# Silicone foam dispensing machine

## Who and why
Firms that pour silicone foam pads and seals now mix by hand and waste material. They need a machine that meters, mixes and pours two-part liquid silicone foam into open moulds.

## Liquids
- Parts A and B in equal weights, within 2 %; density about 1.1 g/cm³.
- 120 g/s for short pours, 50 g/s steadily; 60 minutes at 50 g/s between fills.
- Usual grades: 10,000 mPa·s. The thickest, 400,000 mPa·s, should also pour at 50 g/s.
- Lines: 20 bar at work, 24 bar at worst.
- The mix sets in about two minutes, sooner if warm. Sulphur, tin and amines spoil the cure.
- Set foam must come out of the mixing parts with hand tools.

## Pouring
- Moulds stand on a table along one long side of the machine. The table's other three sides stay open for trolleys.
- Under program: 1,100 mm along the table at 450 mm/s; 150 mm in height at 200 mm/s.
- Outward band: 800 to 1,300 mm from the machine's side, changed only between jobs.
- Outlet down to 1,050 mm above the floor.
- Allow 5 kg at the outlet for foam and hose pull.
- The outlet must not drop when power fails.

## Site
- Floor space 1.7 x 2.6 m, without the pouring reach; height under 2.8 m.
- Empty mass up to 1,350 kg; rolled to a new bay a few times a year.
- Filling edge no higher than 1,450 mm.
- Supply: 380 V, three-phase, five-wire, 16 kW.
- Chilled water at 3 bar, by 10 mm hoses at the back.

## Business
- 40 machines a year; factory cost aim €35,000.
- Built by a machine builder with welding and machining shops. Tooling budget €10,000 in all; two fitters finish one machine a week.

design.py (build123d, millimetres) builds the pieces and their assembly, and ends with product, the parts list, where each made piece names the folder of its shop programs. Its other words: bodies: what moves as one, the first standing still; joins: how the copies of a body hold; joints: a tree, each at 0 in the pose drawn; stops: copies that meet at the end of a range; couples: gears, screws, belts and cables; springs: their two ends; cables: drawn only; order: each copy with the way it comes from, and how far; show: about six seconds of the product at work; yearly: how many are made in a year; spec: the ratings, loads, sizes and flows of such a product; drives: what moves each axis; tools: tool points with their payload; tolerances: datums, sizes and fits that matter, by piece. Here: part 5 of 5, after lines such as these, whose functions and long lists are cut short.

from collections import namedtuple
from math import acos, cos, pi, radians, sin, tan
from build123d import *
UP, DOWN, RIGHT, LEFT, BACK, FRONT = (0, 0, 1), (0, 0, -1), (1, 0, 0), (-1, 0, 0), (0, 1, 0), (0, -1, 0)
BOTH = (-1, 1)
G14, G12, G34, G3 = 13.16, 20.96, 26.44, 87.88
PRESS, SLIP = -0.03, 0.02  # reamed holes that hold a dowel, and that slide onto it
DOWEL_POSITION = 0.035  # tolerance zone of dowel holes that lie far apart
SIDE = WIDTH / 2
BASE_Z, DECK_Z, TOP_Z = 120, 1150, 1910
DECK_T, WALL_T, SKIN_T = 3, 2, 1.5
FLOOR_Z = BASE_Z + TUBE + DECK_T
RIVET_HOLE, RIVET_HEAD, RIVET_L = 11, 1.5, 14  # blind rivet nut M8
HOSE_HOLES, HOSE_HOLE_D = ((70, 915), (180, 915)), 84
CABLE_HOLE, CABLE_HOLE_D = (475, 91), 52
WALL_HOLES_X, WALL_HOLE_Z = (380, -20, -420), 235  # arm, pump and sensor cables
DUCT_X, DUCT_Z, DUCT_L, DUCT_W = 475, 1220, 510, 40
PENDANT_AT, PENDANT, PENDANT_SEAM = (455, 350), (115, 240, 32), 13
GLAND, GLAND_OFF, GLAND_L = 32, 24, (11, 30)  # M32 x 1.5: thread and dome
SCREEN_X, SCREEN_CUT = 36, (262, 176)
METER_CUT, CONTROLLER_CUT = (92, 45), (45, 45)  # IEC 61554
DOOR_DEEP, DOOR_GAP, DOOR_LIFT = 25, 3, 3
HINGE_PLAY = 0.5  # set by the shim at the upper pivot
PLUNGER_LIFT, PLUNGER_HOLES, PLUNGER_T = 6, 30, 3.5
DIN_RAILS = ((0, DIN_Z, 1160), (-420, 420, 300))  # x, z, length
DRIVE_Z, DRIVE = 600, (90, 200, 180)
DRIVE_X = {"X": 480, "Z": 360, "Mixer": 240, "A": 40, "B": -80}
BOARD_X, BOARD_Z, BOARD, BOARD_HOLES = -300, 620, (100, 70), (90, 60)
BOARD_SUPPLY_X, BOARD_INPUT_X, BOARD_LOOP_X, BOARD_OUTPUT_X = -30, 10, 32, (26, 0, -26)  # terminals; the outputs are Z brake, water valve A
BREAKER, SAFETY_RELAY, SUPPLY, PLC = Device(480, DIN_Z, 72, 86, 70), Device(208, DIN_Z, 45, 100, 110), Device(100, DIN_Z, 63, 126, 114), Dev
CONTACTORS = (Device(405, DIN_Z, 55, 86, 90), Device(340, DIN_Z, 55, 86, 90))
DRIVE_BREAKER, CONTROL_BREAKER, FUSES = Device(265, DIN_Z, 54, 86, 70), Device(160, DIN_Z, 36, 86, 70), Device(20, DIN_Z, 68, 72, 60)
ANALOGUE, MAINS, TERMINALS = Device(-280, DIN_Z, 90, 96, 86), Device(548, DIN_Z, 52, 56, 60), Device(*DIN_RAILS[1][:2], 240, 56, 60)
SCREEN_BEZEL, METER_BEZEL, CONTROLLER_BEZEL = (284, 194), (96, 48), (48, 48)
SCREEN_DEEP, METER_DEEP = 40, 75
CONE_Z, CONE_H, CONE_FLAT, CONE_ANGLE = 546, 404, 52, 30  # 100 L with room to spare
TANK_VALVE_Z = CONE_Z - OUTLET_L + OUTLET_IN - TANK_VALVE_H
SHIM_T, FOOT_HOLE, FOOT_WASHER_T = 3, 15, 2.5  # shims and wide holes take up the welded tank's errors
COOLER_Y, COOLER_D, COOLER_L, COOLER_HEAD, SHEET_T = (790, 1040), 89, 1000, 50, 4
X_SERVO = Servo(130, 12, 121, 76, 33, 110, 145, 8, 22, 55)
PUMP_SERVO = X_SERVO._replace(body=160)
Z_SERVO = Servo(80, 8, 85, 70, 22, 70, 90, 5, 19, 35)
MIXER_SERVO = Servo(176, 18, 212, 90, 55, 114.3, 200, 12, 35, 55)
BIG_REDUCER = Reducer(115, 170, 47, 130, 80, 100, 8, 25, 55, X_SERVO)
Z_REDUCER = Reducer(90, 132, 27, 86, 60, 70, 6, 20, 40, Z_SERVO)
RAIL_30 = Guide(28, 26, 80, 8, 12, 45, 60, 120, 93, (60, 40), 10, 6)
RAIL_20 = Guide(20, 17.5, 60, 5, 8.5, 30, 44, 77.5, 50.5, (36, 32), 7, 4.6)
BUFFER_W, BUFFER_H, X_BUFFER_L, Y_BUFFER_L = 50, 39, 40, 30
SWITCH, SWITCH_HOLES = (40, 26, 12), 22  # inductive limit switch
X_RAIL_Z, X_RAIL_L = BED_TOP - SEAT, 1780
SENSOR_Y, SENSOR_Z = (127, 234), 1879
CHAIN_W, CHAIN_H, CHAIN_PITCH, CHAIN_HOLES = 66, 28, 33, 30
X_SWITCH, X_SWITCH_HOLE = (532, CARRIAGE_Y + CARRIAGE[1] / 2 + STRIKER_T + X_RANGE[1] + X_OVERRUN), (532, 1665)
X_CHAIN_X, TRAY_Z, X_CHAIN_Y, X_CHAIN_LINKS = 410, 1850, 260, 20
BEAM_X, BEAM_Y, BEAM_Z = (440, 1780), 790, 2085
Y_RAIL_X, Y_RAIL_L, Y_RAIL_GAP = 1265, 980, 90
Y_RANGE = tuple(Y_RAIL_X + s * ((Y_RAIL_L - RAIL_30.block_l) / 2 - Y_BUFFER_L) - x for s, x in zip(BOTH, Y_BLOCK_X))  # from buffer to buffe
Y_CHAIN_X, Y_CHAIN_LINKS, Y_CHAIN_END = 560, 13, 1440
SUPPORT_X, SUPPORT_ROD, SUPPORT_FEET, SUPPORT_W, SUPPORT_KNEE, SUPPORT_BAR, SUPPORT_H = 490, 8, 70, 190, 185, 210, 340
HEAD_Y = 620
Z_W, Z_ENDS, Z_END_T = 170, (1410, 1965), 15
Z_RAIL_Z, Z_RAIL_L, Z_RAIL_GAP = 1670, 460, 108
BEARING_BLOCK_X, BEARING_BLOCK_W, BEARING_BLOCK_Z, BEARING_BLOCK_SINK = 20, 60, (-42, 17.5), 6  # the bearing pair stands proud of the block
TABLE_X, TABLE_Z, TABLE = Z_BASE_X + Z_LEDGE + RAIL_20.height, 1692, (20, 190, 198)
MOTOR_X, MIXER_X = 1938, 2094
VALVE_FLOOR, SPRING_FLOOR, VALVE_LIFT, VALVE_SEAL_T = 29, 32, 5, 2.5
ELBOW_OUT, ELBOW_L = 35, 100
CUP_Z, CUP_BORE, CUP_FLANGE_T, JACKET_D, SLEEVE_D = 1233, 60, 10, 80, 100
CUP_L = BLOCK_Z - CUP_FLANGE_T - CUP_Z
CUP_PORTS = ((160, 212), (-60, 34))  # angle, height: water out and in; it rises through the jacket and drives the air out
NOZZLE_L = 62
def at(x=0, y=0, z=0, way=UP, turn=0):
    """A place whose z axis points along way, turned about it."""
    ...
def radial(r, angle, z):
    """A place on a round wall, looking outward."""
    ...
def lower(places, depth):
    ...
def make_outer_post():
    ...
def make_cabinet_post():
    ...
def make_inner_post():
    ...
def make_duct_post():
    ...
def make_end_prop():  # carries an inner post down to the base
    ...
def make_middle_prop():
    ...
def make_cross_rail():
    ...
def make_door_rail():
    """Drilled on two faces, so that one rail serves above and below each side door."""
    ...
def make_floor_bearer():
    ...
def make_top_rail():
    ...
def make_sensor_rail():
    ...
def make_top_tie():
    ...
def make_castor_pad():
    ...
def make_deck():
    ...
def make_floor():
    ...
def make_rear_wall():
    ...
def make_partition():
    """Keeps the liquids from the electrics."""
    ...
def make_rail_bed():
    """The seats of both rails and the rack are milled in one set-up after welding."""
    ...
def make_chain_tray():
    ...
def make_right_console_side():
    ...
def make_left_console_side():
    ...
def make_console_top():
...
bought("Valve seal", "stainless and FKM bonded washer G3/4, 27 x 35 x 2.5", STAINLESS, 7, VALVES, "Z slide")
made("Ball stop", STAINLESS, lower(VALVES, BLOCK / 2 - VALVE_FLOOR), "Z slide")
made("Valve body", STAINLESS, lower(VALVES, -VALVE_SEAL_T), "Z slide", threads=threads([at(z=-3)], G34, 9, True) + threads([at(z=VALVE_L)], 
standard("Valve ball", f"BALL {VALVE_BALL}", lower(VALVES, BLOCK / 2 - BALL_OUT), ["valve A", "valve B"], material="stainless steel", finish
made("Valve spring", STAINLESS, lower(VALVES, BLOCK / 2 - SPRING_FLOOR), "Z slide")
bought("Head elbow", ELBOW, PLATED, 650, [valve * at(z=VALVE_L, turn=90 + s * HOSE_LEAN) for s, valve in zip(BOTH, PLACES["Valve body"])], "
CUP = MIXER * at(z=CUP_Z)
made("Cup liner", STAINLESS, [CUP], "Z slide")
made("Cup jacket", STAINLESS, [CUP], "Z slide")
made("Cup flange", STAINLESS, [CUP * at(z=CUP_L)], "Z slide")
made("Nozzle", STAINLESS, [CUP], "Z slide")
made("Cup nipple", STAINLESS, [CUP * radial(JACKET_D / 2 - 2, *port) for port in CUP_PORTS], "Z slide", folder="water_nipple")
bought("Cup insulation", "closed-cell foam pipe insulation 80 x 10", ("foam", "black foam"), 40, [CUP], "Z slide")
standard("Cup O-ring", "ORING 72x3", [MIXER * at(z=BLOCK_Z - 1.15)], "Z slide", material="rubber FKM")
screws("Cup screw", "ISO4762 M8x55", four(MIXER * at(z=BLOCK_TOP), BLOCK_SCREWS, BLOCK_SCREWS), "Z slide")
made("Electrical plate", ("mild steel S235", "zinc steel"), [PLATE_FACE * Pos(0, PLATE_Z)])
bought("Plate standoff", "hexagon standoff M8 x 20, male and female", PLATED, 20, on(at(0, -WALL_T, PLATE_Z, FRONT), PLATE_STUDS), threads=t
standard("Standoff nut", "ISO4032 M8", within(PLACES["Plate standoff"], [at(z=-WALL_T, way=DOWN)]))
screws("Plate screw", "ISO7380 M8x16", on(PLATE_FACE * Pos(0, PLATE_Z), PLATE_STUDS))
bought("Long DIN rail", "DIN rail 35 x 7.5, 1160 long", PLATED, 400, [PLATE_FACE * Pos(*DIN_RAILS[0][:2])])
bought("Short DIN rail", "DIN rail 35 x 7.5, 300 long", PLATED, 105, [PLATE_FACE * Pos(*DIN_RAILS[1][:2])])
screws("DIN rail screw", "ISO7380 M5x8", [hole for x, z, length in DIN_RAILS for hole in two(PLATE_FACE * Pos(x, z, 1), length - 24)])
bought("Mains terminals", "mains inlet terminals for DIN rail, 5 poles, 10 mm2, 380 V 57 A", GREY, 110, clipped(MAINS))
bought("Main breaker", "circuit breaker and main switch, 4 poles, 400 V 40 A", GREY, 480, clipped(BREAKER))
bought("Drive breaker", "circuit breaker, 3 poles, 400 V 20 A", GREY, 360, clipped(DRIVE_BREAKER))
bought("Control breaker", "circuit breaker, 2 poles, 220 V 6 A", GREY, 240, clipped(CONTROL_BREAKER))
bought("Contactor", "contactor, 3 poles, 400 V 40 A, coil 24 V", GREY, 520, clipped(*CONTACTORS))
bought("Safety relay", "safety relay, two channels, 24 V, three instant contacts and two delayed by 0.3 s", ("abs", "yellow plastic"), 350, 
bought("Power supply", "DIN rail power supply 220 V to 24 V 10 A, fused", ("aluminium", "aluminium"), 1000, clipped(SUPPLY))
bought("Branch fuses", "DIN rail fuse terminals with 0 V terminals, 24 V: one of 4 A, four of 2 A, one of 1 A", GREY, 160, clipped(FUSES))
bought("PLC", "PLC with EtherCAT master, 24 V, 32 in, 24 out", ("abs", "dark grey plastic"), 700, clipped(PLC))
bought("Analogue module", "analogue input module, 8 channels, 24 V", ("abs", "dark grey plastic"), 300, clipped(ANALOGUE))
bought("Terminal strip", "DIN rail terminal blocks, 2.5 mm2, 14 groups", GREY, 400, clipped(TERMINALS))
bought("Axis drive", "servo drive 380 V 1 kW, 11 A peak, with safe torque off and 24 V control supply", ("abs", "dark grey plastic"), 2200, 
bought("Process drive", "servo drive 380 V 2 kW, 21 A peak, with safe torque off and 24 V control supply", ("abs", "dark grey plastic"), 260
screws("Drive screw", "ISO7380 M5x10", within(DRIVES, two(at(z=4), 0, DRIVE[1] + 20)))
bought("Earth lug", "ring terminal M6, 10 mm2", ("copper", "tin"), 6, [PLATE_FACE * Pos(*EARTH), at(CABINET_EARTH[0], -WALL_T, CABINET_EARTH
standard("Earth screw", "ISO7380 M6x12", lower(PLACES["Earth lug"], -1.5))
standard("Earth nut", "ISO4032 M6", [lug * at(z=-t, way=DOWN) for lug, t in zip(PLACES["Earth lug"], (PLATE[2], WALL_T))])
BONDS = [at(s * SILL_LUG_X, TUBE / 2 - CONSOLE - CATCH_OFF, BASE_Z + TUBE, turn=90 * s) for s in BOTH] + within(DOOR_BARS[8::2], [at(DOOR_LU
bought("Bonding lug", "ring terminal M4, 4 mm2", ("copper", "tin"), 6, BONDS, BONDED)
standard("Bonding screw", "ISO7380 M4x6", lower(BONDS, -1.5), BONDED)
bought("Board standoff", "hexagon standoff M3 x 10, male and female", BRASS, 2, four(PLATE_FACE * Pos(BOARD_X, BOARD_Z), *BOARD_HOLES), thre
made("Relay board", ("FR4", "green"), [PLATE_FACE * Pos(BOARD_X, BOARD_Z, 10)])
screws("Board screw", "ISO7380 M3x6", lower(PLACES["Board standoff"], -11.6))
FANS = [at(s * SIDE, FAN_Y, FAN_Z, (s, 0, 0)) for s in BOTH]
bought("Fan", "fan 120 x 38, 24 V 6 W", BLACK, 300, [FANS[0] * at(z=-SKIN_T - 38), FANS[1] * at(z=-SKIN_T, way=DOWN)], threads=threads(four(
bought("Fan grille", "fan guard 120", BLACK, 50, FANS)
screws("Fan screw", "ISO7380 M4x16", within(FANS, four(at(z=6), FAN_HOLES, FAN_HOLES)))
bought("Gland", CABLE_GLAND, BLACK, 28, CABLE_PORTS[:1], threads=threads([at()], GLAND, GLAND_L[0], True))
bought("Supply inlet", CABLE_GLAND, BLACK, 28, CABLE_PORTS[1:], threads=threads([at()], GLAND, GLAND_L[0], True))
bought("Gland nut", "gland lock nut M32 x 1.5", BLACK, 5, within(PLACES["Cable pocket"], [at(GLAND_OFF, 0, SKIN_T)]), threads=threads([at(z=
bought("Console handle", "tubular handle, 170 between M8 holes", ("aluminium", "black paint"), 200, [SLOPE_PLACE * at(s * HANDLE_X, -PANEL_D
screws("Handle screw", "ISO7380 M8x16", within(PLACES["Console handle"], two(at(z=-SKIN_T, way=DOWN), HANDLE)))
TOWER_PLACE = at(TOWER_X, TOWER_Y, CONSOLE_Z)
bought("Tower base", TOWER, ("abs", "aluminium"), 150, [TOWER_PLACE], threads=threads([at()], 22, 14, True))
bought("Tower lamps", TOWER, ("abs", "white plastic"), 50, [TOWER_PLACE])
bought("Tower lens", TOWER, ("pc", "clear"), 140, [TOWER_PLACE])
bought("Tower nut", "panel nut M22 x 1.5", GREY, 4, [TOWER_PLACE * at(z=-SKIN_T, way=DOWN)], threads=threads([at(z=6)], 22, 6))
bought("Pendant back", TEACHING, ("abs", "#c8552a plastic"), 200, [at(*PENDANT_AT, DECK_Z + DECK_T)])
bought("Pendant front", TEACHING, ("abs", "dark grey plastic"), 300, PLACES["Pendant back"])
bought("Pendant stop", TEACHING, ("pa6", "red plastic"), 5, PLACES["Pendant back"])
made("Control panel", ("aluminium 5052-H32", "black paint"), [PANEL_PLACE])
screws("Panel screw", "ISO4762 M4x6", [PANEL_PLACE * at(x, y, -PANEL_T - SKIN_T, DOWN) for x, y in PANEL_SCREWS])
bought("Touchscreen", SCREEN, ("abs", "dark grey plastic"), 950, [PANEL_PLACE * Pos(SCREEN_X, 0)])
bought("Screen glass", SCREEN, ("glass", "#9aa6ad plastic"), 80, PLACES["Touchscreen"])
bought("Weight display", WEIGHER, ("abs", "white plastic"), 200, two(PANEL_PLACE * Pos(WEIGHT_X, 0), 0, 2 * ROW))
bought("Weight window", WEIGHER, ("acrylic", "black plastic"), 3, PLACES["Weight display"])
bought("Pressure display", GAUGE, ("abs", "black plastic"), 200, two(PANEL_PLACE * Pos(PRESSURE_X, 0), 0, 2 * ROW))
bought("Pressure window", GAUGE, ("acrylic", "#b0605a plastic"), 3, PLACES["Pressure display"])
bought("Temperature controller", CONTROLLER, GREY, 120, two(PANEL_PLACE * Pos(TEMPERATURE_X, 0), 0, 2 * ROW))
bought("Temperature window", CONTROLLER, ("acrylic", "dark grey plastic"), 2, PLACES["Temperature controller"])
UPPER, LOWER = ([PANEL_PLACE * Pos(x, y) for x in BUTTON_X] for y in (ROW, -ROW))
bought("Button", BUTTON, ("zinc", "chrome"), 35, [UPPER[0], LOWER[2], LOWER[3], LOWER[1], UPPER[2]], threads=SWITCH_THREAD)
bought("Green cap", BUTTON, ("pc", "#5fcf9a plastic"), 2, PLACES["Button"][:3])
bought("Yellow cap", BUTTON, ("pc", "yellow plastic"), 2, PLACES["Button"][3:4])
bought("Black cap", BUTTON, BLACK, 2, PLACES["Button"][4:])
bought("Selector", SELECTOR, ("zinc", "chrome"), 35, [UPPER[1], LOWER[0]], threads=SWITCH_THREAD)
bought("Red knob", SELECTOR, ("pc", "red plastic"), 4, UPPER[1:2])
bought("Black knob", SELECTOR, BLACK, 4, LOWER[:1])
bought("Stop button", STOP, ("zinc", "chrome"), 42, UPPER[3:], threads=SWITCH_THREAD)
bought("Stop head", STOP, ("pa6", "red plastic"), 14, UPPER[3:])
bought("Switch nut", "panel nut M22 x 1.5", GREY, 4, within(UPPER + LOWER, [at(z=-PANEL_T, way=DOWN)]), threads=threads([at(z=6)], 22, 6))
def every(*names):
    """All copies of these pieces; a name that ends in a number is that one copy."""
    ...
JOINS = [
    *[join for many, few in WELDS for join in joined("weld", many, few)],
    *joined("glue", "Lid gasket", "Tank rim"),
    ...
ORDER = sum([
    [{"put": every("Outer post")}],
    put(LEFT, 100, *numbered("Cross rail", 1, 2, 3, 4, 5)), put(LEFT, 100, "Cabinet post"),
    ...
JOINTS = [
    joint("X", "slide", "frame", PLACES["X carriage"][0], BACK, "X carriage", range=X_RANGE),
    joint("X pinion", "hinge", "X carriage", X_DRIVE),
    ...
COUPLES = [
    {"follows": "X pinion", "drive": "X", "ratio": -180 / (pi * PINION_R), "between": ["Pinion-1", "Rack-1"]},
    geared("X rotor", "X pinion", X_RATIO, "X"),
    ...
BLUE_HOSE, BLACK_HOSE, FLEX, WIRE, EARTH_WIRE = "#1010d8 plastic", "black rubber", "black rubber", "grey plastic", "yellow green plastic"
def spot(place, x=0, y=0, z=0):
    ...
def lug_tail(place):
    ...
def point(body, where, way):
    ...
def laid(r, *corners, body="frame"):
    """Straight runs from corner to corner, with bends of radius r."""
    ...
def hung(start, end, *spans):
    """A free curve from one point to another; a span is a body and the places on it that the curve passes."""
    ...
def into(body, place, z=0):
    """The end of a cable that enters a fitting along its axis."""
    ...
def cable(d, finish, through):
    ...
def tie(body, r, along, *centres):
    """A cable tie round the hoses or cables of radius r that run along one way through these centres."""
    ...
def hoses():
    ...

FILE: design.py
def arm_cables():
    """Up the duct and through both energy chains."""
    x_chain, x_end, y_chain, y_end = (place * Pos(0, 0, CHAIN_H / 2) for place in CHAIN_ENDS)
    link, spread = 24 + CHAIN_PITCH, Vector(-0.5, -0.7, 0.3)
    slack = ((1345, 740, 2200), (1325, 680, 2135), (1372, 655, 2095), (1415, 640, 2150), (1475, 618, 2185))
    to_z = ((1600, 545, 2150), (1705, 500, 2105), (1785, 535, 2140))
    to_mixer, loop = ((1573, 570, 2129), (1645, 520, 1983)), ((1643, 505, 1813), (1709, 505, 1740), (1774, 505, 1809), (1805, 505, 1895))

    def x_loop(lane):
        x, low, high = X_CHAIN_X + lane, x_chain.position.Z, x_end.position.Z
        return [point("frame", spot(x_chain, 24 + X_CHAIN_LINKS * CHAIN_PITCH, -lane), BACK), point("X carriage", (x, 1420, low), BACK), point("X carriage", (x, 1500, low + 80), UP),
                point("X carriage", (x, 1420, low + 160), FRONT), point("X carriage", (x, x_end.position.Y + link, high), FRONT)]

    def y_loop(lane):
        y, low = BEAM_Y + lane, y_chain.position.Z
        return [point("X carriage", spot(y_chain, 24 + Y_CHAIN_LINKS * CHAIN_PITCH, lane), RIGHT), point("Y carriage", (1660, y, low), RIGHT), point("Y carriage", (1724, y, low + 64), UP),
                point("Y carriage", (1650, y, low + 126), (-1, 0, -0.2)), point("Y carriage", spot(y_end, link, lane), (-1, 0, -0.3))]

    def riser(start, dx, dy):
        x = WALL_HOLES_X[0] + dx
        return [start, (start.X, start.Y, min(start.Z - 55, 430)), (x, dy - 120, 330), (x, dy - 120, WALL_HOLE_Z + dy), (x, 110 - dy, WALL_HOLE_Z + dy), (x, 110 - dy, 400), (DUCT_X + dx, 86 - dy, 700), (DUCT_X + dx, 86 - dy, 1770)]

    def through_x(rise, lane, r=40):
        x, z = X_CHAIN_X + lane, x_chain.position.Z
        return laid(r, *rise, (x, 190, z), (x, X_CHAIN_Y, z)) + x_loop(lane) + [point("X carriage", spot(x_end, -10, -lane), FRONT)]

    def through_y(run, lane):
        y = BEAM_Y + lane
        return run + hung(run[-1], point("X carriage", spot(y_chain, 20, lane), RIGHT), ("X carriage", (400, y + 20, 2060), (395, y, 2150), (SUPPORT_X, y, 2192))) + y_loop(lane) + [point("Y carriage", spot(y_end, -10, lane), LEFT)]

    def beside(lane, *marks):
        return [spread * lane + mark for mark in marks]

    for lane in (-19, 19):  # each chain's bending run is two bands
        yield cable(20, "black plastic", x_loop(lane))
        yield cable(20, "black plastic", y_loop(lane))
    for n, (name, motor, body) in enumerate((("X", X_SERVO, "X carriage"), ("Z", Z_SERVO, "Y carriage"), ("Mixer", MIXER_SERVO, "Z slide"))):
        plugs = [plug for plug, _ in servo_plugs(motor)]
        leads = [(d, plug, 17 * (n - 1) + 4 * s, riser(drive_socket(name, 15 * s), 10 * (n - 1), 5 * s)) for s, d, plug in zip(BOTH, (9, 6), plugs)]
        leads += [(4, plug, -8, riser(terminal(TERMINALS, -1, 116), 16, 0)) for plug in plugs[2:]]
        for d, plug, lane, rise in leads:
            end, run, x = into(body, PLACES[f"{name} servo"][0] * plug), through_x(rise, lane), X_CHAIN_X + lane
            if name == "X":
                yield cable(d, FLEX, run + hung(run[-1], end, (body, (x + 10, 720, 2010), (x + 62, 660, 2080), (x + 97, 715, 2180), (end[1][0] - 5, 742, end[1][2] - 45))))
                continue
            lane -= 8.5
            run = through_y(run, lane)
            spans = [("Y carriage", *beside(lane, *slack, *to_z))] if name == "Z" else [("Y carriage", *beside(lane, *slack, *to_mixer)), (body, *beside(lane, *loop))]
            yield cable(d, FLEX, run + hung(run[-1], end, *spans))
    for body, mark, along, first in (("Y carriage", slack[-1], (1, -0.5, 0.1), -21), ("Y carriage", to_mixer[-1], (-0.2, 0.2, 1), 4.5), ("Z slide", loop[-1], (0.5, 0, 1), 4.5)):
        yield tie(body, 4.5, along, *beside(first, mark), *beside(12.5, mark))
    start = lug_tail(PLACES["Earth lug"][1])
    run = through_x([start, start + (0, -20, 40), *riser(start, -8, 13)[3:]], 26, 20)
    yield cable(4, EARTH_WIRE, run + hung(run[-1], point("X carriage", lug_tail(BONDS[4]), (1, 0, -0.3)), ("X carriage", (450, 855, 2030), (475, 890, 2025))))
    for s, y in zip(BOTH, SENSOR_Y):
        yield cable(3, FLEX, laid(12, *riser(terminal(PLC, -1, -40 + 5 * s), 2 * s, 13), (DUCT_X + 40, y - 30, 1842), (SIDE + 8, y, 1842), (SIDE + 8, y, SENSOR_Z - 9)))
    (x, y), end = X_SWITCH_HOLE, spot(PLACES["X limit switch"][0], 0, -SWITCH[1] / 2, 9)
    yield cable(3, FLEX, laid(12, *riser(terminal(PLC, -1, -50), 6, 13), (x, 130, 1842), (x, y, 1842), (x, y, end.Z), end))

    # The Z limit switches' cable comes in under the cover's edge and runs down beside the bearing block
    bottom, top = (spot(place, -SWITCH[0] / 2, 0, 6) for place in PLACES["Z limit switch"])
    y, z = HEAD_Y - BEARING_BLOCK_W / 2 - 2, Z_ENDS[1] - 30
    inside = laid(10, (TABLE_X, HEAD_Y - Z_W / 2, z), (TABLE_X, y, z), (top.X, y, z), (top.X, y, top.Z), top, body="Y carriage")
    run = through_y(through_x(riser(terminal(PLC, -1, -55), 10, 13), -27), -21)
    yield cable(3, FLEX, run + hung(run[-1], inside[0], ("Y carriage", *beside(-21, *slack), *beside(3, *to_z[:2]), (TABLE_X, 505, 1990))) + inside[1:])
    yield cable(3, FLEX, laid(10, top, (top.X, y, top.Z), (top.X, y, bottom.Z), bottom, body="Y carriage"))
    rise = riser(terminal(PLC, -1, -22), -16, 0)[:-1]
    x, y, z = *rise[-1][:2], DECK_Z + DECK_T + PENDANT_SEAM + 5
    yield cable(5, FLEX, laid(15, *rise, (x, y, z), (PENDANT_AT[0], 170, z), (PENDANT_AT[0], PENDANT_AT[1] - PENDANT[1] / 2, z)))


def terminal(device, side, dx=0, y=-62):
    """On the upper (1) or lower (-1) face of a device on a DIN rail."""
    return Vector(device.x + dx, y, device.z + side * device.h / 2)


def drive_socket(name, dx=0, side=-1, y=-120):
    return Vector(DRIVE_X[name] + dx, y, DRIVE_Z + side * DRIVE[1] / 2)

def cabinet_cables():
    def link(d, a, b, z, finish=WIRE):
        return cable(d, finish, laid(3.5 * d, a, (a.X, a.Y, z), (b.X, b.Y, z), b))

    def from_panel(place, deep, end, d=4):
        return cable(d, WIRE, laid(15, spot(place, z=-deep), spot(place, z=-deep - 30), (end.X, end.Y, 1020), end))

    first, second = CONTACTORS
    mouth, inlet, main = spot(PLACES["Supply inlet"][0], z=GLAND_L[1]), spot(PLACES["Supply inlet"][0], z=-GLAND_L[0]), terminal(MAINS, -1)
    lug, stud = (lug_tail(place) for place in PLACES["Earth lug"])
    yield cable(20, FLEX, laid(65, mouth, (610, inlet.Y, inlet.Z), (610, inlet.Y, 500), (main.X, main.Y, 750), main))
    yield link(12, terminal(MAINS, 1, -5), terminal(BREAKER, 1, -25), 990, FLEX)
    earth = terminal(MAINS, 1, 20)
    yield cable(6, EARTH_WIRE, laid(18, earth, earth + (0, 0, 30), earth + (45, 0, 30), (earth.X + 45, earth.Y, 330), stud + (0, -40, 45), stud + (0, 0, 25), stud))
    yield cable(6, EARTH_WIRE, laid(18, stud, stud + (0, 0, 20), (stud.X, lug.Y - 30, 285), (lug.X, lug.Y - 30, 345), (lug.X, lug.Y, 370), lug))
    for s, name, sill, leaf in zip(BOTH, DOOR_NAMES[4:], BONDS, BONDS[2:]):
        a, b = lug_tail(sill), lug_tail(leaf)
        start = point("frame", a, (s, 0, 0))
        yield cable(4, EARTH_WIRE, [start] + hung(start, point(name, b, (-s, 0, 0)), ("frame", a + (35 * s, 12, 45), a + (40 * s, 0, 110)), (name, b + (45 * s, 0, 45))))
    yield link(12, terminal(BREAKER, -1, -10), terminal(first, -1), 805, FLEX)
    yield link(12, terminal(first, 1), terminal(second, 1), 995, FLEX)
    yield link(12, terminal(second, -1), terminal(DRIVE_BREAKER, -1), 805, FLEX)
    start, end = terminal(DRIVE_BREAKER, 1), drive_socket("X", 25, 1, -170)
    yield cable(10, FLEX, laid(35, start, (start.X, start.Y, 995), (start.X, end.Y, 995), (end.X, end.Y, 780), end))
    names = list(DRIVE_X)
    for a, b in zip(names, names[1:]):
        yield link(10, drive_socket(a, -20, 1, -100), drive_socket(b, 20, 1, -100), 745, FLEX)
        yield link(5, drive_socket(a, -20, 1, -170), drive_socket(b, 20, 1, -170), 730, "green plastic")
        yield link(4, drive_socket(a, -20, 1, -200), drive_socket(b, 20, 1, -200), 725)
    yield link(5, terminal(PLC, -1, 70), drive_socket("B", -20, 1, -170), 780, "green plastic")
    yield link(5, terminal(BREAKER, -1, 25, -42), terminal(CONTROL_BREAKER, -1, 0, -42), 790)
    yield link(5, terminal(CONTROL_BREAKER, 1, 8, -75), terminal(SUPPLY, 1, 20, -95), 975)
    yield link(5, terminal(SUPPLY, 1, -20), terminal(FUSES, 1, 25), 990)
    yield link(4, terminal(FUSES, -1, 28), terminal(SAFETY_RELAY, -1, -17), 815)
    yield link(4, terminal(FUSES, -1, 10), drive_socket("B", -20, 1, -200), 765)
    yield link(4, terminal(FUSES, -1, -10, -52), terminal(TERMINALS, 1, 17, -52), 790)
    yield link(4, terminal(FUSES, -1, -28), terminal(PLC, -1, 85), 825)
    yield link(4, terminal(PLC, -1, -80), terminal(ANALOGUE, -1, 30), 825)
    for k, name in enumerate(names):  # safe torque off
        yield link(4, terminal(SAFETY_RELAY, -1, 18 - 9 * k, -105), drive_socket(name, -30, 1, -140), 770 + 6 * abs(k - 2))
    yield link(4, terminal(SAFETY_RELAY, -1, -17, -80), terminal(PLC, -1, 45, -80), 808)  # quick stop
    yield link(4, terminal(SAFETY_RELAY, -1, -9, -90), terminal(PLC, -1, -22), 802)  # the stop cores of the pendant's cable
    for contactor, y in zip(CONTACTORS, (-88, -80)):
        yield link(4, terminal(SAFETY_RELAY, -1, 17, y), terminal(contactor, -1, -18, y), 828)

    board = PLACES["Relay board"][0]
    loop = spot(board, BOARD_LOOP_X, BOARD[1] / 2 - 2, 6)
    yield link(4, terminal(FUSES, -1, 0, -42), spot(board, BOARD_SUPPLY_X, BOARD[1] / 2 - 2, 6), 800)
    yield link(4, loop - (2.5, 0, 0), terminal(SAFETY_RELAY, -1, -8, -50), 760)  # the brake's feed, out and back
    yield link(4, loop + (2.5, 0, 0), terminal(SAFETY_RELAY, -1, -1, -50), 750)
    yield link(5, terminal(SAFETY_RELAY, -1, 8, -50), drive_socket("Z", 30, 1, -50), 760)  # two cores: the drive's brake contact
    yield link(4, terminal(PLC, -1, -60, -42), spot(board, BOARD_INPUT_X, BOARD[1] / 2 - 2, 6), 770)
    yield link(4, terminal(PLC, -1, -70, -72), terminal(TERMINALS, 1, 5, -72), 780)  # the head's water valve
    for x in BOARD_OUTPUT_X:
        yield link(4, spot(board, x, 2 - BOARD[1] / 2, 6), terminal(TERMINALS, 1, 60 + x), 520 - x)

    for k, place in enumerate(UPPER[:3] + LOWER):
        yield from_panel(place, 48, terminal(PLC, 1, 10 * k - 10))
    yield from_panel(UPPER[3], 48, terminal(SAFETY_RELAY, 1, 0, -90))
    for s, place in zip(BOTH, PLACES["Pressure display"]):
        yield from_panel(place, METER_DEEP, terminal(SAFETY_RELAY, 1, 15 * s, -90))
    yield from_panel(PLACES["Touchscreen"][0], SCREEN_DEEP, terminal(PLC, 1, -40), 6)
    for k, place in enumerate(PLACES["Weight display"] + PLACES["Pressure display"] + PLACES["Temperature controller"]):
        yield from_panel(place * Pos(10, 0), METER_DEEP, terminal(ANALOGUE, 1, 12 * k - 30))
        yield from_panel(place * Pos(-10, 0), METER_DEEP, terminal(TERMINALS, 1, 17 * k - 105))
    yield link(4, spot(TOWER_PLACE, z=-14), terminal(PLC, 1, -70, -45), 1060)
    for s, fan in zip(BOTH, FANS):
        yield link(4, fan.position + (-s * 20, 40, 60), terminal(FUSES, 1, 8 * s, -42), 1065 + 5 * s)
    gland, end = spot(PLACES["Gland"][0], z=GLAND_L[1]), terminal(TERMINALS, -1, -112)
    yield cable(12, FLEX, laid(40, gland, (end.X, gland.Y, gland.Z), (end.X, end.Y, 320), end))  # the chiller's enable and alarm

    for k, part in enumerate("AB"):
        for s, d, (plug, _) in zip(BOTH, (9, 6), servo_plugs(PUMP_SERVO)):
            start, end = drive_socket(part, 15 * s), spot(PLACES["Pump servo"][k] * plug)
            x, y, z, high = WALL_HOLES_X[1] + 6 * s, 130 + 30 * k + 6 * s, WALL_HOLE_Z + 6 - 12 * k, end.Z + 110 * k
            over = [(end.X + 80, end.Y - 350, high), (end.X, end.Y - 100, end.Z)] * k
            yield cable(d, FLEX, laid(35, start, start - (0, 0, 70), (x, -120 - 12 * k, 330), (x, -120 - 12 * k, z), (x, y, z), (x, y, high), (end.X + 80 * k, y, high), *over, end))

    lane = WALL_HOLES_X[2] + 50
    starts = [[spot(cell, 34, 0, 22), (lane, cell.position.Y, FLOOR_Z + 22)] for cell in PLACES["Load cell"]]
    for place, top, y in [*zip(PLACES["Pressure sensor"], (70, 70), (210, 1122)), *zip(PLACES["Temperature probe"], (60, 60), (870, 960))]:
        tip = spot(place, z=top)
        starts.append([tip, tip + (0, 0, 25), (tip.X, y, tip.Z + 25), (tip.X, y, 260), (lane, y, 260)])
    for k, place in enumerate(PLACES["Water valve"]):
        tip = spot(place, 0, 52, 27)
        starts.append([tip, tip + (0, 0, 25 + 8 * k), (lane, tip.Y - 40 - 8 * k, tip.Z + 25 + 8 * k), (lane, tip.Y - 40 - 8 * k, 280)])
    for k, start in enumerate(starts):
        x, z, end = WALL_HOLES_X[2] + 6 * (k % 4) - 9, WALL_HOLE_Z + 6 * (k // 4) - 6, terminal(TERMINALS, -1, 17 * k - 85)
        yield cable(4, WIRE, laid(15, *start, (x, start[-1][1] - 50, z), (x, end.Y, z), (x, end.Y, 290), end - (0, 0, 30), end))


CABLES = [*hoses(), *arm_cables(), *cabinet_cables()]


def flow(medium, bar, inlet, outlet, bore, **more):
    return {"of": medium, "bar": bar, "in": list(inlet.position), "out": list(outlet.position), "bore": bore, **more}


def dowel_holes(piece, dowel, along, d):
    """A piece's holes for a pair of dowels, held to a close position; along is where the dowels pass through it."""
    return {"features": [{"at": [round(v, 1) for v in spot(PLACES[piece][0].inverse() * pin, z=along)], "d": d, "position": DOWEL_POSITION} for pin in PLACES[dowel]]}


def copies(piece, name):
    return [place * piece for place in PLACES[name]]


if __name__ == "__main__":
    assembly = Compound(children=[
        *copies(make_outer_post(), "Outer post"),  # Outer post
        *copies(make_cabinet_post(), "Cabinet post"),  # Cabinet post
        *copies(make_cross_rail(), "Cross rail"),  # Cross rail
        *copies(make_door_rail(), "Door rail"),  # Door rail
        *copies(make_floor_bearer(), "Floor bearer"),  # Floor bearer
        *copies(make_castor_pad(), "Castor pad"),  # Castor pad
        *copies(make_floor(), "Floor"),  # Floor
        *copies(make_end_prop(), "End prop"),  # End prop
        *copies(make_middle_prop(), "Middle prop"),  # Middle prop
        *copies(make_deck(), "Deck"),  # Deck
        *copies(make_duct_post(), "Duct post"),  # Duct post
        *copies(make_inner_post(), "Inner post"),  # Inner post
        *copies(make_sensor_rail(), "Sensor rail"),  # Sensor rail
        *copies(make_top_rail(), "Top rail"),  # Top rail
        *copies(make_top_tie(), "Top tie"),  # Top tie
        *copies(make_rail_bed(), "Rail bed"),  # Rail bed
        *copies(make_chain_tray(), "Chain tray"),  # Chain tray
        *copies(make_rear_wall(), "Rear wall"),  # Rear wall
        *copies(make_partition(), "Partition"),  # Partition
        *copies(make_right_console_side(), "Right console side"),  # Right console side
        *copies(make_left_console_side(), "Left console side"),  # Left console side
        *copies(make_sill(), "Sill"),  # Sill
        *copies(make_header(), "Header"),  # Header
        *copies(make_console_floor(), "Console floor"),  # Console floor
        *copies(make_cable_pocket(), "Cable pocket"),  # Cable pocket
        *copies(make_console_top(), "Console top"),  # Console top
        *copies(make_castor_body(), "Castor body"),  # Castor body
        *copies(make_castor_adjuster(), "Castor adjuster"),  # Castor adjuster
        *copies(make_castor_foot(), "Castor foot"),  # Castor foot
        *copies(make_castor_wheel(), "Castor wheel"),  # Castor wheel
        *copies(make_grommet(HOSE_HOLE_D, DECK_T), "Hose grommet"),  # Hose grommet
        *copies(make_grommet(CABLE_HOLE_D, DECK_T), "Deck grommet"),  # Deck grommet
        *copies(make_grommet(CABLE_HOLE_D, WALL_T), "Wall grommet"),  # Wall grommet
        *copies(make_duct(), "Duct"),  # Duct
        *copies(make_button_screw(4, 8), "Duct screw"),  # Duct screw
        *copies(make_side_door(), "Side door"),  # Side door
        *copies(make_left_front_door(), "Left front door"),  # Left front door
        *copies(make_right_front_door(), "Right front door"),  # Right front door
        *copies(make_door_gusset(), "Door gusset"),  # Door gusset
        *copies(make_side_door_bar(), "Side door bar"),  # Side door bar
        *copies(make_front_door_bar(), "Front door bar"),  # Front door bar
        *copies(make_rivet_nut(), "Hinge nut"),  # Hinge nut
        *copies(make_hinge_pin(), "Hinge pin"),  # Hinge pin
        *copies(make_ring(20, 10.5, DOOR_LIFT - RIVET_HEAD), "Hinge washer"),  # Hinge washer
        *copies(make_ring(20, 10.5, DOOR_LIFT - RIVET_HEAD - HINGE_PLAY), "Hinge shim"),  # Hinge shim
        *copies(make_plunger_case(), "Plunger case"),  # Plunger case
        *copies(make_plunger_pin(), "Plunger pin"),  # Plunger pin
        *copies(make_button_screw(4, 8), "Plunger screw"),  # Plunger screw
        *copies(make_door_catch(), "Door catch"),  # Door catch
        *copies(make_button_screw(4, 8), "Catch screw"),  # Catch screw
        *copies(make_door_pull(), "Door pull"),  # Door pull
        *copies(make_lock_case(), "Lock case"),  # Lock case
        *copies(make_lock_cam(), "Lock cam"),  # Lock cam
        *copies(make_lock_tongue(), "Lock tongue"),  # Lock tongue
        *copies(make_button_screw(5, 10), "Tongue screw"),  # Tongue screw
        *copies(make_load_cell(), "Load cell"),  # Load cell
        *copies(make_rivet_nut(), "Cell nut"),  # Cell nut
        *copies(make_cap_screw(8, 30), "Cell screw"),  # Cell screw
        *copies(make_weighing_plate(), "Weighing plate"),  # Weighing plate
        *copies(make_cap_screw(12, 25), "Weighing screw"),  # Weighing screw
        *copies(make_tank_cone(), "Tank cone"),  # Tank cone
        *copies(make_tank_shell(), "Tank shell"),  # Tank shell
        *copies(make_tank_outlet(), "Tank outlet"),  # Tank outlet
        *copies(make_tank_rim(), "Tank rim"),  # Tank rim
        *copies(make_tank_ferrule(), "Tank ferrule"),  # Tank ferrule
        *copies(make_tank_socket(), "Tank socket"),  # Tank socket
        *copies(make_tank_leg(), "Tank leg"),  # Tank leg
        *copies(make_tank_foot(), "Tank foot"),  # Tank foot
        *copies(make_tank_shim(), "Tank shim"),  # Tank shim
        *copies(make_ring(30, 10.5, FOOT_WASHER_T), "Tank washer"),  # Tank washer
        *copies(make_cap_screw(10, 25), "Tank screw"),  # Tank screw
        *copies(make_lid_gasket(), "Lid gasket"),  # Lid gasket
        *copies(make_lid(), "Lid"),  # Lid
        *copies(make_handle(), "Lid handle"),  # Lid handle
        *copies(make_button_screw(8, 16), "Lid screw"),  # Lid screw
        *copies(make_pump_casing(), "Pump casing"),  # Pump casing
        *copies(make_pump_stator(), "Pump stator"),  # Pump stator
        *copies(make_pump_rotor(), "Pump rotor"),  # Pump rotor
        *copies(make_ring(75, 55.1, 16), "Pump bearing outer"),  # Pump bearing outer
        *copies(make_ring(55, 45, 16), "Pump bearing inner"),  # Pump bearing inner
        *copies(make_ring(62, 45, 8), "Pump seal"),  # Pump seal
        *copies(make_cap_screw(10, 20), "Pump screw"),  # Pump screw
        *copies(make_cap_screw(8, 30), "Pump flange screw"),  # Pump flange screw
        *copies(make_probe(24, 70), "Pressure sensor"),  # Pressure sensor
        *copies(make_relief_valve(), "Relief valve"),  # Relief valve
        *copies(make_tank_valve(), "Tank valve"),  # Tank valve
        *copies(make_tank_valve_disc(), "Tank valve disc"),  # Tank valve disc
        *copies(make_cap_screw(8, 20), "Tank valve screw"),  # Tank valve screw
        *copies(make_reducer_case(BIG_REDUCER), "Pump reducer"),  # Pump reducer
        *copies(make_reducer_output(BIG_REDUCER), "Pump reducer output"),  # Pump reducer output
        *copies(make_reducer_input(BIG_REDUCER), "Pump reducer input"),  # Pump reducer input
        *copies(make_servo_case(PUMP_SERVO), "Pump servo"),  # Pump servo
        *copies(make_servo_rotor(PUMP_SERVO), "Pump servo rotor"),  # Pump servo rotor
        *copies(make_cap_screw(8, 25), "Pump servo screw"),  # Pump servo screw
        *copies(make_cooler_shell(), "Cooler shell"),  # Cooler shell
        *copies(make_tube_sheet(), "Tube sheet"),  # Tube sheet
        *copies(make_cooler_tube(), "Cooler tube"),  # Cooler tube
        *copies(make_cooler_head(), "Cooler head"),  # Cooler head
        *copies(make_water_nipple(), "Cooler nipple"),  # Cooler nipple
        *copies(make_insulation(COOLER_D + 20, COOLER_D, COOLER_L - 12, within([at(z=-6)], cooler_ports(COOLER_D / 2 + 10))), "Cooler insulation"),  # Cooler insulation
        *copies(make_rivet_nut(), "Cooler nut"),  # Cooler nut
        *copies(make_cap_screw(8, 20), "Cooler screw"),  # Cooler screw
        *copies(make_probe(17, 60, 45), "Temperature probe"),  # Temperature probe
        *copies(make_plug(G14, 17), "Bleed plug"),  # Bleed plug
        *copies(make_hose_elbow(), "Line elbow"),  # Line elbow
        *copies(make_hose_elbow(), "Bypass elbow"),  # Bypass elbow
        *copies(make_manifold(), "Manifold"),  # Manifold
        *copies(make_button_screw(5, 10), "Manifold screw"),  # Manifold screw
        *copies(make_hose_tail(), "Hose tail"),  # Hose tail
        *copies(make_water_valve(), "Water valve"),  # Water valve
        *copies(make_plug(G12, 24), "Port plug"),  # Port plug
        *copies(make_breather(), "Breather"),  # Breather
        *copies(make_rail(RAIL_30, X_RAIL_L), "X rail"),  # X rail
        *copies(make_cap_screw(8, 25), "X rail screw"),  # X rail screw
        *copies(make_rail_buffer(X_BUFFER_L), "X buffer"),  # X buffer
        *copies(make_rail_stop(), "X stop"),  # X stop
        *copies(make_cap_screw(8, 40), "X stop screw"),  # X stop screw
        *copies(make_limit_switch(), "X limit switch"),  # X limit switch
        *copies(make_cap_screw(3, 16), "X switch screw"),  # X switch screw
        *copies(make_rack(), "Rack"),  # Rack
        *copies(make_cap_screw(6, 25), "Rack screw"),  # Rack screw
        *copies(make_guide_block(RAIL_30), "X block"),  # X block
        *copies(make_x_carriage(), "X carriage"),  # X carriage
        *copies(make_cap_screw(8, 20), "X block screw"),  # X block screw
        *copies(make_striker(), "Striker"),  # Striker
        *copies(make_cap_screw(8, 25), "Striker screw"),  # Striker screw
        *copies(make_x_drive_mount(), "X drive mount"),  # X drive mount
        *copies(make_cap_screw(8, 30), "X mount screw"),  # X mount screw
        *copies(make_cap_screw(8, 20), "X reducer screw"),  # X reducer screw
        *copies(make_reducer_case(BIG_REDUCER), "X reducer"),  # X reducer
        *copies(make_reducer_output(BIG_REDUCER), "X reducer output"),  # X reducer output
        *copies(make_reducer_input(BIG_REDUCER), "X reducer input"),  # X reducer input
        *copies(make_servo_case(X_SERVO), "X servo"),  # X servo
        *copies(make_servo_rotor(X_SERVO), "X servo rotor"),  # X servo rotor
        *copies(make_cap_screw(8, 25), "X servo screw"),  # X servo screw
        *copies(make_pinion(), "Pinion"),  # Pinion
        *copies(make_set_screw(8, 8), "Pinion screw"),  # Pinion screw
        *copies(make_pinion_guard(), "Pinion guard"),  # Pinion guard
        *copies(make_cap_screw(6, 50), "Guard screw"),  # Guard screw
        *copies(make_slot_sensor(), "Slot sensor"),  # Slot sensor
        *copies(make_button_screw(4, 20), "Sensor screw"),  # Sensor screw
        *copies(make_sensor_flag(), "Sensor flag"),  # Sensor flag
        *copies(make_button_screw(4, 10), "Flag screw"),  # Flag screw
        *copies(make_x_chain_bracket(), "X chain bracket"),  # X chain bracket
        *copies(make_button_screw(5, 12), "X bracket screw"),  # X bracket screw
        *copies(make_beam_foot(), "Beam foot"),  # Beam foot
        *copies(make_cap_screw(10, 30), "Foot screw"),  # Foot screw
        *copies(make_beam(), "Beam"),  # Beam
        *copies(make_cap_screw(10, 30), "Beam screw"),  # Beam screw
        *copies(make_dowel(10, 50), "Beam dowel"),  # Beam dowel
        *copies(make_rail(RAIL_30, Y_RAIL_L), "Y rail"),  # Y rail
        *copies(make_cap_screw(8, 30), "Y rail screw"),  # Y rail screw
        *copies(make_rail_buffer(Y_BUFFER_L), "Y buffer"),  # Y buffer
        *copies(make_rail_stop(), "Y stop"),  # Y stop
        *copies(make_cap_screw(8, 40), "Y stop screw"),  # Y stop screw
        *copies(make_guide_block(RAIL_30), "Y block"),  # Y block
        *copies(make_y_plate(), "Y plate"),  # Y plate
        *copies(make_cap_screw(8, 20), "Y block screw"),  # Y block screw
        *copies(make_clamp_block(), "Clamp block"),  # Clamp block
        *copies(make_cap_screw(8, 25), "Clamp block screw"),  # Clamp block screw
        *copies(make_clamp_lever(), "Clamp lever"),  # Clamp lever
        *copies(make_y_chain_bracket(), "Y chain bracket"),  # Y chain bracket
        *copies(make_button_screw(5, 12), "Y bracket screw"),  # Y bracket screw
        *copies(make_chain(X_CHAIN_LINKS), "X chain"),  # X chain
        *copies(make_chain(Y_CHAIN_LINKS), "Y chain"),  # Y chain
        *copies(make_chain(1), "Chain end"),  # Chain end
        *copies(make_button_screw(5, 16), "Chain screw"),  # Chain screw
        *copies(make_chain_nut(), "Chain nut"),  # Chain nut
        *copies(make_support_foot(), "Support foot"),  # Support foot
        *copies(make_support_rod(), "Support rod"),  # Support rod
        *copies(make_support_bar(), "Support bar"),  # Support bar
        *copies(make_support_tine(), "Support tine"),  # Support tine
        *copies(make_cap_screw(6, 16), "Support screw"),  # Support screw
        *copies(make_z_back_plate(), "Z back plate"),  # Z back plate
        *copies(make_cap_screw(8, 30), "Z plate screw"),  # Z plate screw
        *copies(make_dowel(8, 30), "Z plate dowel"),  # Z plate dowel
        *copies(make_z_base(), "Z base"),  # Z base
        *copies(make_cap_screw(8, 35), "Z base screw"),  # Z base screw
        *copies(make_dowel(8, 30), "Z base dowel"),  # Z base dowel
        *copies(make_rail(RAIL_20, Z_RAIL_L), "Z rail"),  # Z rail
        *copies(make_cap_screw(5, 20), "Z rail screw"),  # Z rail screw
        *copies(make_z_top_plate(), "Z top plate"),  # Z top plate
        *copies(make_z_bottom_plate(), "Z bottom plate"),  # Z bottom plate
        *copies(make_cap_screw(5, 20), "Z end screw"),  # Z end screw
        *copies(make_dowel(6, 24), "Z end dowel"),  # Z end dowel
        *copies(make_z_cover(), "Z cover"),  # Z cover
        *copies(make_button_screw(4, 10), "Z cover screw"),  # Z cover screw
        *copies(make_screw_bearing_block(), "Screw bearing block"),  # Screw bearing block
        *copies(make_cap_screw(6, 70), "Bearing block screw"),  # Bearing block screw
        *copies(make_dowel(6, 20), "Bearing block dowel"),  # Bearing block dowel
        *copies(make_limit_switch(), "Z limit switch"),  # Z limit switch
        *copies(make_cap_screw(3, 16), "Z switch screw"),  # Z switch screw
        *copies(make_z_buffer(), "Z buffer"),  # Z buffer
        *copies(make_ring(32, 20.5, 9), "Screw bearing outer"),  # Screw bearing outer
        *copies(make_ring(20.4, 15, 9), "Screw bearing inner"),  # Screw bearing inner
        *copies(make_ring(32, 20.5, 9), "Tail bearing outer"),  # Tail bearing outer
        *copies(make_ring(20.4, 15, 9), "Tail bearing inner"),  # Tail bearing inner
        *copies(make_bearing_retainer(), "Bearing retainer"),  # Bearing retainer
        *copies(make_cap_screw(4, 12), "Retainer screw"),  # Retainer screw
        *copies(make_ball_screw(), "Ball screw"),  # Ball screw
        *copies(make_ball_nut(), "Ball nut"),  # Ball nut
        *copies(make_nut(15, 19, 9), "Lock nut"),  # Lock nut
        *copies(make_coupling(), "Coupling"),  # Coupling
        *copies(make_cap_screw(4, 16), "Coupling screw"),  # Coupling screw
        *copies(make_reducer_case(Z_REDUCER), "Z reducer"),  # Z reducer
        *copies(make_reducer_output(Z_REDUCER), "Z reducer output"),  # Z reducer output
        *copies(make_reducer_input(Z_REDUCER), "Z reducer input"),  # Z reducer input
        *copies(make_cap_screw(6, 16), "Z reducer screw"),  # Z reducer screw
        *copies(make_servo_case(Z_SERVO), "Z servo"),  # Z servo
        *copies(make_servo_rotor(Z_SERVO), "Z servo rotor"),  # Z servo rotor
        *copies(make_cap_screw(5, 16), "Z servo screw"),  # Z servo screw
        *copies(make_guide_block(RAIL_20), "Z block"),  # Z block
        *copies(make_z_table(), "Z table"),  # Z table
        *copies(make_cap_screw(5, 20), "Z block screw"),  # Z block screw
        *copies(make_nut_block(), "Nut block"),  # Nut block
        *copies(make_cap_screw(6, 20), "Ball nut screw"),  # Ball nut screw
        *copies(make_cap_screw(6, 25), "Nut block screw"),  # Nut block screw
        *copies(make_saddle(), "Saddle"),  # Saddle
        *copies(make_cap_screw(8, 50), "Saddle screw"),  # Saddle screw
        *copies(make_dowel(8, 30), "Saddle dowel"),  # Saddle dowel
        *copies(make_adapter_plate(), "Adapter plate"),  # Adapter plate
        *copies(make_bracket_back(), "Bracket back"),  # Bracket back
        *copies(make_cap_screw(10, 50), "Bracket screw"),  # Bracket screw
        *copies(make_dowel(8, 50), "Bracket dowel"),  # Bracket dowel
        *copies(make_bracket_cheek(), "Bracket cheek"),  # Bracket cheek
        *copies(make_cap_screw(8, 25), "Cheek screw"),  # Cheek screw
        *copies(make_dowel(6, 24), "Cheek dowel"),  # Cheek dowel
        *copies(make_motor_plate(), "Motor plate"),  # Motor plate
        *copies(make_cap_screw(6, 20), "Motor plate screw"),  # Motor plate screw
        *copies(make_belt_box(), "Belt box"),  # Belt box
        *copies(make_belt_cover(), "Belt cover"),  # Belt cover
        *copies(make_box_end(), "Box end"),  # Box end
        *copies(make_button_screw(4, 10), "Box cover screw"),  # Box cover screw
        *copies(make_servo_case(MIXER_SERVO), "Mixer servo"),  # Mixer servo
        *copies(make_servo_rotor(MIXER_SERVO), "Mixer servo rotor"),  # Mixer servo rotor
        *copies(make_cap_screw(10, 35), "Mixer servo screw"),  # Mixer servo screw
        *copies(make_ring(18, 10.5, 4), "Motor washer"),  # Motor washer
        *copies(make_pulley(MIXER_SERVO.shaft, False), "Motor pulley"),  # Motor pulley
        *copies(make_pulley(25, True), "Spindle pulley"),  # Spindle pulley
        *copies(make_set_screw(6, 10), "Pulley screw"),  # Pulley screw
        *copies(make_belt(), "Belt"),  # Belt
        *copies(make_bearing_housing(), "Bearing housing"),  # Bearing housing
        *copies(make_cap_screw(6, 20), "Housing screw"),  # Housing screw
        *copies(make_housing_collar(), "Housing collar"),  # Housing collar
        *copies(make_cap_screw(6, 20), "Collar screw"),  # Collar screw
        *copies(make_cap_screw(5, 16), "Housing flange screw"),  # Housing flange screw
        *copies(make_ring(47, 32.1, 12), "Spindle bearing outer"),  # Spindle bearing outer
        *copies(make_ring(32, 25, 12), "Spindle bearing inner"),  # Spindle bearing inner
        *copies(make_bearing_spacer(), "Bearing spacer"),  # Bearing spacer
        *copies(make_set_screw(6, 10), "Spacer screw"),  # Spacer screw
        *copies(make_shaft_seal(), "Shaft seal"),  # Shaft seal
        *copies(make_spindle(), "Spindle"),  # Spindle
        *copies(make_spindle_key(), "Spindle key"),  # Spindle key
        *copies(make_o_ring(17, 1.5), "Rotor seal"),  # Rotor seal
        *copies(make_rotor_tube(), "Rotor tube"),  # Rotor tube
        *copies(make_rotor_tip(), "Rotor tip"),  # Rotor tip
        *copies(make_paddle(), "Paddle"),  # Paddle
        *copies(make_union_body(), "Union body"),  # Union body
        *copies(make_union_fitting(), "Union fitting"),  # Union fitting
        *copies(make_union_rotor(), "Union rotor"),  # Union rotor
        *copies(make_button_screw(4, 6), "Union screw"),  # Union screw
        *copies(make_water_lance(), "Water lance"),  # Water lance
        *copies(make_head_block(), "Head block"),  # Head block
        *copies(make_o_ring(54, 3), "Housing O-ring"),  # Housing O-ring
        *copies(make_ring(35, 27, VALVE_SEAL_T), "Valve seal"),  # Valve seal
        *copies(make_ball_stop(), "Ball stop"),  # Ball stop
        *copies(make_valve_body(), "Valve body"),  # Valve body
        *copies(make_valve_ball(), "Valve ball"),  # Valve ball
        *copies(make_valve_spring(), "Valve spring"),  # Valve spring
        *copies(make_hose_elbow(), "Head elbow"),  # Head elbow
        *copies(make_cup_liner(), "Cup liner"),  # Cup liner
        *copies(make_cup_jacket(), "Cup jacket"),  # Cup jacket
        *copies(make_cup_flange(), "Cup flange"),  # Cup flange
        *copies(make_nozzle(), "Nozzle"),  # Nozzle
        *copies(make_water_nipple(), "Cup nipple"),  # Cup nipple
        *copies(make_insulation(SLEEVE_D, JACKET_D, CUP_L, [radial(SLEEVE_D / 2, *port) for port in CUP_PORTS]), "Cup insulation"),  # Cup insulation
        *copies(make_o_ring(72, 3), "Cup O-ring"),  # Cup O-ring
        *copies(make_cap_screw(8, 55), "Cup screw"),  # Cup screw
        *copies(make_electrical_plate(), "Electrical plate"),  # Electrical plate
        *copies(make_standoff(8, 13, 20, 12), "Plate standoff"),  # Plate standoff
        *copies(make_nut(8, 13, 6.8), "Standoff nut"),  # Standoff nut
        *copies(make_button_screw(8, 16), "Plate screw"),  # Plate screw
        *copies(make_din_rail(DIN_RAILS[0][2]), "Long DIN rail"),  # Long DIN rail
        *copies(make_din_rail(DIN_RAILS[1][2]), "Short DIN rail"),  # Short DIN rail
        *copies(make_button_screw(5, 8), "DIN rail screw"),  # DIN rail screw
        *copies(make_din_device(MAINS), "Mains terminals"),  # Mains terminals
        *copies(make_din_device(BREAKER), "Main breaker"),  # Main breaker
        *copies(make_din_device(DRIVE_BREAKER), "Drive breaker"),  # Drive breaker
        *copies(make_din_device(CONTROL_BREAKER), "Control breaker"),  # Control breaker
        *copies(make_din_device(CONTACTORS[0]), "Contactor"),  # Contactor
        *copies(make_din_device(SAFETY_RELAY), "Safety relay"),  # Safety relay
        *copies(make_din_device(SUPPLY), "Power supply"),  # Power supply
        *copies(make_din_device(FUSES), "Branch fuses"),  # Branch fuses
        *copies(make_din_device(PLC), "PLC"),  # PLC
        *copies(make_din_device(ANALOGUE), "Analogue module"),  # Analogue module
        *copies(make_din_device(TERMINALS), "Terminal strip"),  # Terminal strip
        *copies(make_servo_drive(), "Axis drive"),  # Axis drive
        *copies(make_servo_drive(), "Process drive"),  # Process drive
        *copies(make_button_screw(5, 10), "Drive screw"),  # Drive screw
        *copies(make_earth_lug(6), "Earth lug"),  # Earth lug
        *copies(make_button_screw(6, 12), "Earth screw"),  # Earth screw
        *copies(make_nut(6, 10, 5.2), "Earth nut"),  # Earth nut
        *copies(make_earth_lug(4), "Bonding lug"),  # Bonding lug
        *copies(make_button_screw(4, 6), "Bonding screw"),  # Bonding screw
        *copies(make_standoff(3, 5.5, 10, 6), "Board standoff"),  # Board standoff
        *copies(make_relay_board(), "Relay board"),  # Relay board
        *copies(make_button_screw(3, 6), "Board screw"),  # Board screw
        *copies(make_fan(), "Fan"),  # Fan
        *copies(make_fan_grille(), "Fan grille"),  # Fan grille
        *copies(make_button_screw(4, 16), "Fan screw"),  # Fan screw
        *copies(make_gland(), "Gland"),  # Gland
        *copies(make_gland(), "Supply inlet"),  # Supply inlet
        *copies(make_nut(GLAND, 41, 7), "Gland nut"),  # Gland nut
        *copies(make_handle(), "Console handle"),  # Console handle
        *copies(make_button_screw(8, 16), "Handle screw"),  # Handle screw
        *copies(make_tower_base(), "Tower base"),  # Tower base
        *copies(make_tower_lamps(), "Tower lamps"),  # Tower lamps
        *copies(make_tower_lens(), "Tower lens"),  # Tower lens
        *copies(make_nut(22, 27, 6), "Tower nut"),  # Tower nut
        *copies(make_pendant_back(), "Pendant back"),  # Pendant back
        *copies(make_pendant_front(), "Pendant front"),  # Pendant front
        *copies(make_pendant_stop(), "Pendant stop"),  # Pendant stop
        *copies(make_control_panel(), "Control panel"),  # Control panel
        *copies(make_cap_screw(4, 6), "Panel screw"),  # Panel screw
        *copies(make_instrument(SCREEN_CUT, SCREEN_BEZEL, SCREEN_DEEP), "Touchscreen"),  # Touchscreen
        *copies(make_window(SCREEN_BEZEL), "Screen glass"),  # Screen glass
        *copies(make_instrument(METER_CUT, METER_BEZEL, METER_DEEP), "Weight display"),  # Weight display
        *copies(make_window(METER_BEZEL), "Weight window"),  # Weight window
        *copies(make_instrument(METER_CUT, METER_BEZEL, METER_DEEP), "Pressure display"),  # Pressure display
        *copies(make_window(METER_BEZEL), "Pressure window"),  # Pressure window
        *copies(make_instrument(CONTROLLER_CUT, CONTROLLER_BEZEL, METER_DEEP), "Temperature controller"),  # Temperature controller
        *copies(make_window(CONTROLLER_BEZEL), "Temperature window"),  # Temperature window
        *copies(make_switch_body(), "Button"),  # Button
        *copies(make_button_cap(), "Green cap"),  # Green cap
        *copies(make_button_cap(), "Yellow cap"),  # Yellow cap
        *copies(make_button_cap(), "Black cap"),  # Black cap
        *copies(make_switch_body(), "Selector"),  # Selector
        *copies(make_selector_knob(), "Red knob"),  # Red knob
        *copies(make_selector_knob(), "Black knob"),  # Black knob
        *copies(make_switch_body(), "Stop button"),  # Stop button
        *copies(make_stop_head(), "Stop head"),  # Stop head
        *copies(make_nut(22, 27, 6), "Switch nut"),  # Switch nut
    ])

product = {
    "name": "Liquid silicone foam dispensing machine",
    "yearly": 40,
    "pieces": PIECES,
    "bodies": BODIES,
    "joins": JOINS,
    "joints": JOINTS,
    "couples": COUPLES,
    "stops": [
        *[{"joint": "Y", "at": end, "between": [f"Y block-{k + 1}", f"Y buffer-{k + 1}"]} for k, end in enumerate(Y_RANGE)],
        *[{"joint": f"valve {part}", "at": -VALVE_LIFT, "between": [f"Valve ball-{k + 1}", f"Ball stop-{k + 1}"]} for k, part in enumerate("AB")],
        *[{"joint": "door pin", "at": end, "between": ["Plunger pin-1", "Plunger case-1"]} for end in (0, PLUNGER_LIFT)],
        *[{"joint": name, "at": 0, "between": [f"Door gusset-{2 * k + n}", f"Door catch-{2 * k + n}"]} for k, name in enumerate(DOOR_NAMES) for n in (1, 2)],
    ],

    "springs": [{"copy": f"Valve spring-{k + 1}", "from": ["Z slide", list(place.position)], "to": [f"valve {'AB'[k]}", list((place * Pos(0, 0, SPRING_L)).position)]} for k, place in enumerate(PLACES["Valve spring"])],
    "drives": [
        {"joint": "X", "by": ["X servo-1", "X servo rotor-1"], "rated": 1800, "peak": 5400, "speed": 520},
        {"joint": "Z", "by": ["Z servo-1", "Z servo rotor-1"], "rated": 1350, "peak": 4000, "speed": 250, "brake": True},
        {"joint": "mixer", "by": ["Mixer servo-1", "Mixer servo rotor-1"], "rated": 9.2, "peak": 20, "speed": 9000},
        *[{"joint": f"pump {part}", "by": [f"Pump servo-{k + 1}", f"Pump servo rotor-{k + 1}"], "rated": 250, "peak": 400, "speed": 400} for k, part in enumerate("AB")],
    ],
    "tolerances": {
        "X carriage": dowel_holes("X carriage", "Beam dowel", 5, 10 + SLIP),
        "Beam foot": dowel_holes("Beam foot", "Beam dowel", 25, 10 + PRESS),
        "Beam": dowel_holes("Beam", "Beam dowel", 45, 10 + SLIP),
        "Y plate": dowel_holes("Y plate", "Z plate dowel", 10, 8 + PRESS),
        "Z back plate": dowel_holes("Z back plate", "Z plate dowel", 25, 8 + SLIP),
    },
    "tools": [{"on": "Nozzle-1", "at": [MIXER_X, HEAD_Y, CUP_Z - NOZZLE_L], "payload_kg": 5}],  # an estimate of the foam in the cup and the pull of the hoses
    # 380 V, three phases with neutral and earth, 30 A: a fixed 5 x 6 mm2 cable from the site's lockable isolator > supply inlet (a gland) > mains terminals > main breaker 40 A > contactor 1 > contactor 2 > drive breaker 20 A > the five drives (14 A), looped from one to the next.
    # Earth: mains terminals > cabinet lug > electrical plate and X carriage; a strap to each front door; a core of its power cable to each motor.
    # 220 V, 1.3 A: main breaker > control breaker 6 A > power supply.
    # 24 V, 10 A: power supply > branch fuses > the drives' control supply (4 A); PLC with touchscreen and tower, safety relay, relay board, displays and fans (2 A each); sensors and pendant (1 A).
    # X servo (9 A peak) and Z servo (4 A): axis drives 1 and 2. Mixer and pump servos (18 A): process drives 1 to 3. Each has a 4 x 1.5 mm2 power cable and an encoder cable.
    # Z brake: 24 V from J6 of the relay board > an instant contact of the safety relay > the Z drive's brake contact > a second instant contact > J6 > relay K1 > terminal strip > a cable of its own. Any one of them lets it fall in.
    # Water valves: relays K2 and K3 (coolers) and a PLC output (head) > terminal strip.
    # Load cells, pressure sensors and temperature probes > terminal strip > their displays > analogue module. Slot sensors, X and Z limit switches and buttons > PLC inputs.
    # Stop buttons of console and pendant, and the pressure displays' contacts (21 bar) > safety relay (two channels). At once it cuts the brake's feed and a PLC input, which brakes X within 25 mm;
    # 0.3 s later it cuts both contactor coils and the safe torque off of all five drives, each by a cable of its own.
    "cables": CABLES,
    "order": ORDER,
    "show": [
        {"move": {"Y clamp": -180}, "seconds": 0.4},
        {"move": {"Y": -300}, "seconds": 0.9},
        {"move": {"Y clamp": 0}, "seconds": 0.4},
        {"move": {"X": -350, "Z": -120}, "seconds": 1},
        {"move": {"valve A": -VALVE_LIFT, "valve B": -VALVE_LIFT, "mixer": -180, "pump A": 20, "pump B": 20}, "seconds": 0.2},  # clockwise from above, which tightens the rotor's thread
        {"move": {"X": 450, "mixer": -3600, "pump A": 400, "pump B": 400}, "seconds": 2, "steady": True},
        {"move": {"X": 0, "mixer": -5760, "pump A": 640, "pump B": 640}, "seconds": 1.2, "steady": True},
        {"move": {"Z": 60, "valve A": 0, "valve B": 0}, "seconds": 0.9},
    ],
    "spec": {
        "grams": 1200000,
        "volts": 380,
        "watts": 16000,
        "mates": [[copy, "G3"] for copy in every("Tank outlet")],
        "loads": [{"in": "Cooler head-1", "bar": 24}, {"in": "Valve body-1", "bar": 24}],  # 20 bar at work, 24 with the relief valve wide open
        "flows": [
            *[flow("liquid silicone", 20, elbow * HOSE_LEG * at(z=ELBOW_L - 3), CUP * at(z=3 - NOZZLE_L), 2, open={valve: -VALVE_LIFT}, shut={valve: 0}) for valve, elbow in zip(("valve A", "valve B"), PLACES["Head elbow"])],
            flow("liquid silicone", 20, *[elbow * HOSE_LEG * at(z=ELBOW_L - 3) for elbow in PLACES["Line elbow"][2:4]], 12),
            flow("liquid silicone", 0.1, TANKS[0] * at(z=CONE_Z - 3), TANKS[0] * at(z=TANK_VALVE_Z - 20), 20, open={"tank valve A": 0}, shut={"tank valve A": 90}),
            flow("water", 3, *lower(PLACES["Cooler nipple"][:2], -22), 5),
            flow("water", 3, *lower(PLACES["Cup nipple"][::-1], -22), 4),
            flow("water", 3, UNION_PLACE * at(z=127), UNION_PLACE * UNION_PORT * at(z=-3), 1.5),
        ],
    },
}
